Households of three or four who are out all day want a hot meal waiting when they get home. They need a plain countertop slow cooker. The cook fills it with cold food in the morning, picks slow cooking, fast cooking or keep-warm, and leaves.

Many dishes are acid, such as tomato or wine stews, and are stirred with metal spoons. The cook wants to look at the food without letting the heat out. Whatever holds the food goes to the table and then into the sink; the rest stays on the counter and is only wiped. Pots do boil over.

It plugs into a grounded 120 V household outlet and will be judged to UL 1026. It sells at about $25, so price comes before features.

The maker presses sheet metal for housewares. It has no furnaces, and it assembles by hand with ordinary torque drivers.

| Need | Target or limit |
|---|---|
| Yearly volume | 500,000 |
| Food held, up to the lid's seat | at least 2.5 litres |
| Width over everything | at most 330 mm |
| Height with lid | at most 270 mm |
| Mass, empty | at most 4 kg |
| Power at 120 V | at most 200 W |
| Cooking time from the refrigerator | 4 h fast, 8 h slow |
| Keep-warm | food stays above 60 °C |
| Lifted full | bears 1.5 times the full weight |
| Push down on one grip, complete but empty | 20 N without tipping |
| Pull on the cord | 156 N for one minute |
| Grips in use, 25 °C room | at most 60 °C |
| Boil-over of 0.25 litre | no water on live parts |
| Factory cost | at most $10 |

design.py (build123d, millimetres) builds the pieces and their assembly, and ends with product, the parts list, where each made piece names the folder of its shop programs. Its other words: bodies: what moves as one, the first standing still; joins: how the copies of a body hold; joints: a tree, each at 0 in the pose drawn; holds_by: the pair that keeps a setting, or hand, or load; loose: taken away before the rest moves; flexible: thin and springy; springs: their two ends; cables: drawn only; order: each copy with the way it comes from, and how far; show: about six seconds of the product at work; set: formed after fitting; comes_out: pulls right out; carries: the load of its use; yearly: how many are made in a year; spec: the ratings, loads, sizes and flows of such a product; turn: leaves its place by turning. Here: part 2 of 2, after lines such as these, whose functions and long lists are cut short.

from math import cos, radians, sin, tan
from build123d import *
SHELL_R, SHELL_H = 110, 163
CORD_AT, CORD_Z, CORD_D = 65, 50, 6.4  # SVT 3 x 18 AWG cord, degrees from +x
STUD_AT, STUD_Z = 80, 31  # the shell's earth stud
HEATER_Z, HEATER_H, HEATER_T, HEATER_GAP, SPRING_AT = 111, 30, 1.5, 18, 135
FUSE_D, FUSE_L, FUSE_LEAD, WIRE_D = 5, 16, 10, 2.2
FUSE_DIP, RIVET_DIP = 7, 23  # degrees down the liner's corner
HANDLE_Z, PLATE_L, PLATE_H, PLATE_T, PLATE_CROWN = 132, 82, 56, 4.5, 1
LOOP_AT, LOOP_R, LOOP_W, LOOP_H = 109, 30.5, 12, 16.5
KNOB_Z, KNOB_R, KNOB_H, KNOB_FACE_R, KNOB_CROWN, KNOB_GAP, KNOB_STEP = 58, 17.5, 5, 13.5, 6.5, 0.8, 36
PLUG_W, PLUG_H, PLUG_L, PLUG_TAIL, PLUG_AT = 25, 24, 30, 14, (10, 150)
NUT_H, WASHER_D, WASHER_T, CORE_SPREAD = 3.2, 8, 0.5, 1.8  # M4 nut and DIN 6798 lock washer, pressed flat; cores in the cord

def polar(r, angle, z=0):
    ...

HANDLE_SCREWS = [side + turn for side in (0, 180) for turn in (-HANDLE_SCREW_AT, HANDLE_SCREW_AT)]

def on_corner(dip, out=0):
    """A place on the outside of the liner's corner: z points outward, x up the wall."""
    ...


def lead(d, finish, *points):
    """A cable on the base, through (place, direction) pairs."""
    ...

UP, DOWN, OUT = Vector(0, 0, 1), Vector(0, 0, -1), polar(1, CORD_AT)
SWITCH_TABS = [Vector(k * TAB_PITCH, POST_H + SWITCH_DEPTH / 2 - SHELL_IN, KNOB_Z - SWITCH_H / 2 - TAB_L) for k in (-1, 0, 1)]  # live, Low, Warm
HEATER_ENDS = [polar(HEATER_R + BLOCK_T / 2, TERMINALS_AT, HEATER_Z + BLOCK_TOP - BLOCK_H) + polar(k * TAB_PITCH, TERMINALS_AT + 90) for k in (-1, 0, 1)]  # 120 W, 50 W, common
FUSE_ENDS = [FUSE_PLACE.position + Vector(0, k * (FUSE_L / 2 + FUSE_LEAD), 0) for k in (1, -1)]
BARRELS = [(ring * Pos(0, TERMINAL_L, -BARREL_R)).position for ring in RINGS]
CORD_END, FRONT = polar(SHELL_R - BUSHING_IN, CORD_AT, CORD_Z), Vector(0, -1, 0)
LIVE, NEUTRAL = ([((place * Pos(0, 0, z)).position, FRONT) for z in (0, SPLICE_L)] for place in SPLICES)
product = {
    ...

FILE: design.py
    # The cord is heat-resistant PVC; the leads are glass-sleeved, and push onto the switch with receptacles that aren't drawn
    "cables": [  # cord; live through the fuse to the switch; Low; Warm; neutral; earth to the shell, and a link to the liner
        lead(CORD_D, "black rubber", (CORD_END, OUT), (polar(SHELL_R + 8, CORD_AT, CORD_Z), OUT), ((88, 195, CORD_D / 2), polar(1, 65)), ((120, 320, CORD_D / 2), polar(1, 100)),
             ((55, 385, CORD_D / 2), polar(1, 180)), ((-10, 310, CORD_D / 2), polar(1, 255)), ((-48, 195, 6), polar(1, 265)), ((PLUG_AT[0] - PLUG_L / 2 - PLUG_TAIL, PLUG_AT[1], PLUG_H / 2), polar(1, 0))),
        lead(WIRE_D, "black rubber", (CORD_END + polar(CORE_SPREAD, CORD_AT - 90), -OUT), *LIVE, ((82, 38, 55), polar(1, 0) + 2 * UP), (FUSE_ENDS[0], FRONT)),
        lead(WIRE_D, "black rubber", (FUSE_ENDS[1], FRONT), ((82, -48, 55), FRONT + 2 * DOWN), ((10, -78, 22), polar(1, 190)), (SWITCH_TABS[0], UP)),
        lead(WIRE_D, "red rubber", (SWITCH_TABS[1], DOWN), ((18, -92, 24), polar(1, 0)), (HEATER_ENDS[0], UP)),
        lead(WIRE_D, "yellow rubber", (SWITCH_TABS[2], DOWN), ((24, -96, 31), polar(1, 10)), (HEATER_ENDS[1], UP)),
        lead(WIRE_D, "white rubber", (CORD_END + polar(CORE_SPREAD, CORD_AT + 90), -OUT), *NEUTRAL, ((45, -55, 34), FRONT), (HEATER_ENDS[2], UP)),
        lead(WIRE_D, "green rubber", (CORD_END + CORE_SPREAD * UP, -OUT), (polar(80, STUD_AT - 8, CORD_Z - 6), polar(1, STUD_AT + 90)), (polar(100, STUD_AT, CORD_Z + 2), polar(1, STUD_AT)), (BARRELS[1], DOWN)),
        lead(WIRE_D, "green rubber", (BARRELS[2], polar(1, STUD_AT + 90)), ((-12, 70, 32), FRONT), (BARRELS[0], FRONT + UP / 3)),
    ],
    "order": [
        {"group": "fuse", "steps": [{"put": ["Fuse clip-1"]}, {"put": ["Thermal fuse-1"], "from": [0, 1, 0], "travel": 30}]},
        {"group": "well", "steps": [
            {"put": ["Liner-1"]},
            {"put": ["Heating element-1"], "from": [0, 0, -1], "travel": 80},
            {"put": ["Heater strap-1"], "from": list(polar(1, SPRING_AT + 180)), "travel": 230},  # sprung open and wrapped round
            {"put": ["Band spring-1"], "from": list(polar(1, SPRING_AT)), "travel": 20},
            *[{"put": [copy], "from": list(on_corner(RIVET_DIP).z_axis.direction), "travel": 20} for copy in ("@fuse", "Clip rivet-1")],
            *[{"put": [copy], "from": [0, 0, 1], "travel": 180} for copy in ("Sealing washer-1", "Tie bolt-1")],
            *[{"put": [copy], "from": [0, 0, -1], "travel": 70} for copy in ("Lock washer-2", "Nut-2", "Earth terminal-1", "Lock washer-4", "Nut-4")]]},  # the link comes with both its rings crimped on
        {"group": "lid", "steps": [
            {"put": ["Lid glass-1"]},
            {"put": ["Lid rim-1"], "from": [0, 0, -1], "travel": 20},
            {"put": ["Lid gasket-1"], "from": [0, 0, 1], "travel": 20},
            {"put": ["Lid handle-1"], "from": [0, 0, 1], "travel": 20},
            *[{"put": [copy], "from": [0, 0, -1], "travel": 30} for copy in ("Lid gasket-2", "Lid washer-1", "Lid screw-1")]]},
        {"group": "knob", "steps": [{"put": ["Knob-1"]}, {"put": ["Knob clip-1"], "from": [0, 1, 0], "travel": 15}]},
        {"put": ["Shell-1"]},
        *[{"put": [f"Side handle-{k}"], "from": [way, 0, 0], "travel": 30} for k, way in ((1, 1), (2, -1))],
        *[{"put": [f"Handle screw-{k}"], "from": list(polar(-1, angle)), "travel": 20} for k, angle in enumerate(HANDLE_SCREWS, 1)],
        {"put": ["Switch body-1", "Switch shaft-1"], "path": [[0, 30, 0], [0, 0, -70]]},
        {"put": ["Switch screw-1", "Switch screw-2"], "from": [0, -1, 0], "travel": 15},
        {"put": ["Strain relief-1"], "from": list(OUT), "travel": 15},  # closed round the cord first, and pushed in with it
        {"put": ["Plug-1"], "from": [0, 1, 0], "travel": 30},  # it comes moulded on that cord, whose earth core has its ring
        {"put": ["Earth screw-1"], "from": list(polar(1, STUD_AT)), "travel": 15},
        *[{"put": [copy], "from": list(polar(-1, STUD_AT)), "travel": 15} for copy in ("Lock washer-3", "Earth terminal-2", "Nut-3")],
        {"put": ["@well"], "from": [0, 0, 1], "travel": 190},  # its leads hang out of the open bottom, and are pushed onto the switch or spliced there
        {"put": ["Splice-1", "Splice-2"], "from": [0, 0, -1], "travel": 40},
        *[{"put": [copy], "from": list(polar(-1, STUD_AT)), "travel": 15} for copy in ("Earth terminal-3", "Lock washer-5", "Nut-5")],
        # Nut-1 takes thread lock and 0.1 N m, which clamps the shell with 125 N; the pan's floor is the spring, and is drawn unsprung
        *[{"put": [copy], "from": [0, 0, -1], "travel": 30} for copy in ("Bottom pan-1", "Lock washer-1", "Nut-1")],
        {"put": ["@knob"], "from": [0, -1, 0], "travel": 15},
        {"put": ["Crock-1"], "from": [0, 0, 1], "travel": 125},
        {"put": ["@lid"], "from": [0, 0, 1], "travel": 30},
    ],
    "show": [
        {"move": {"dial": -2 * KNOB_STEP}, "seconds": 0.8},
        {"move": {"lid.slide": 70}, "seconds": 1},
        {"move": {"crock.slide": 90}, "seconds": 1},
        {"move": {"crock.slide": 0}, "seconds": 1},
        {"move": {"lid.slide": 0}, "seconds": 0.8},
        *[{"move": {"dial": k * KNOB_STEP}, "seconds": 0.6} for k in (-1, 0, 1)],
    ],
    "carries": [{"on": ["Crock-1"], "newtons": 30}],

    "spec": {
        "volts": 120, "watts": 170, "hot": {"Heating element-1": 200}, "size": [290, None, 241], "grams": 3500,
        "loads": [*[{"on": f"Side handle-{k}", "newtons": 33, "way": [0, 0, 1], "at": [way * (LOOP_AT + LOOP_R), 0, HANDLE_Z]} for k, way in ((1, 1), (2, -1))],
                  {"on": "Strain relief-1", "newtons": 156, "way": list(OUT), "at": list(polar(SHELL_R, CORD_AT, CORD_Z))}],
    },
}
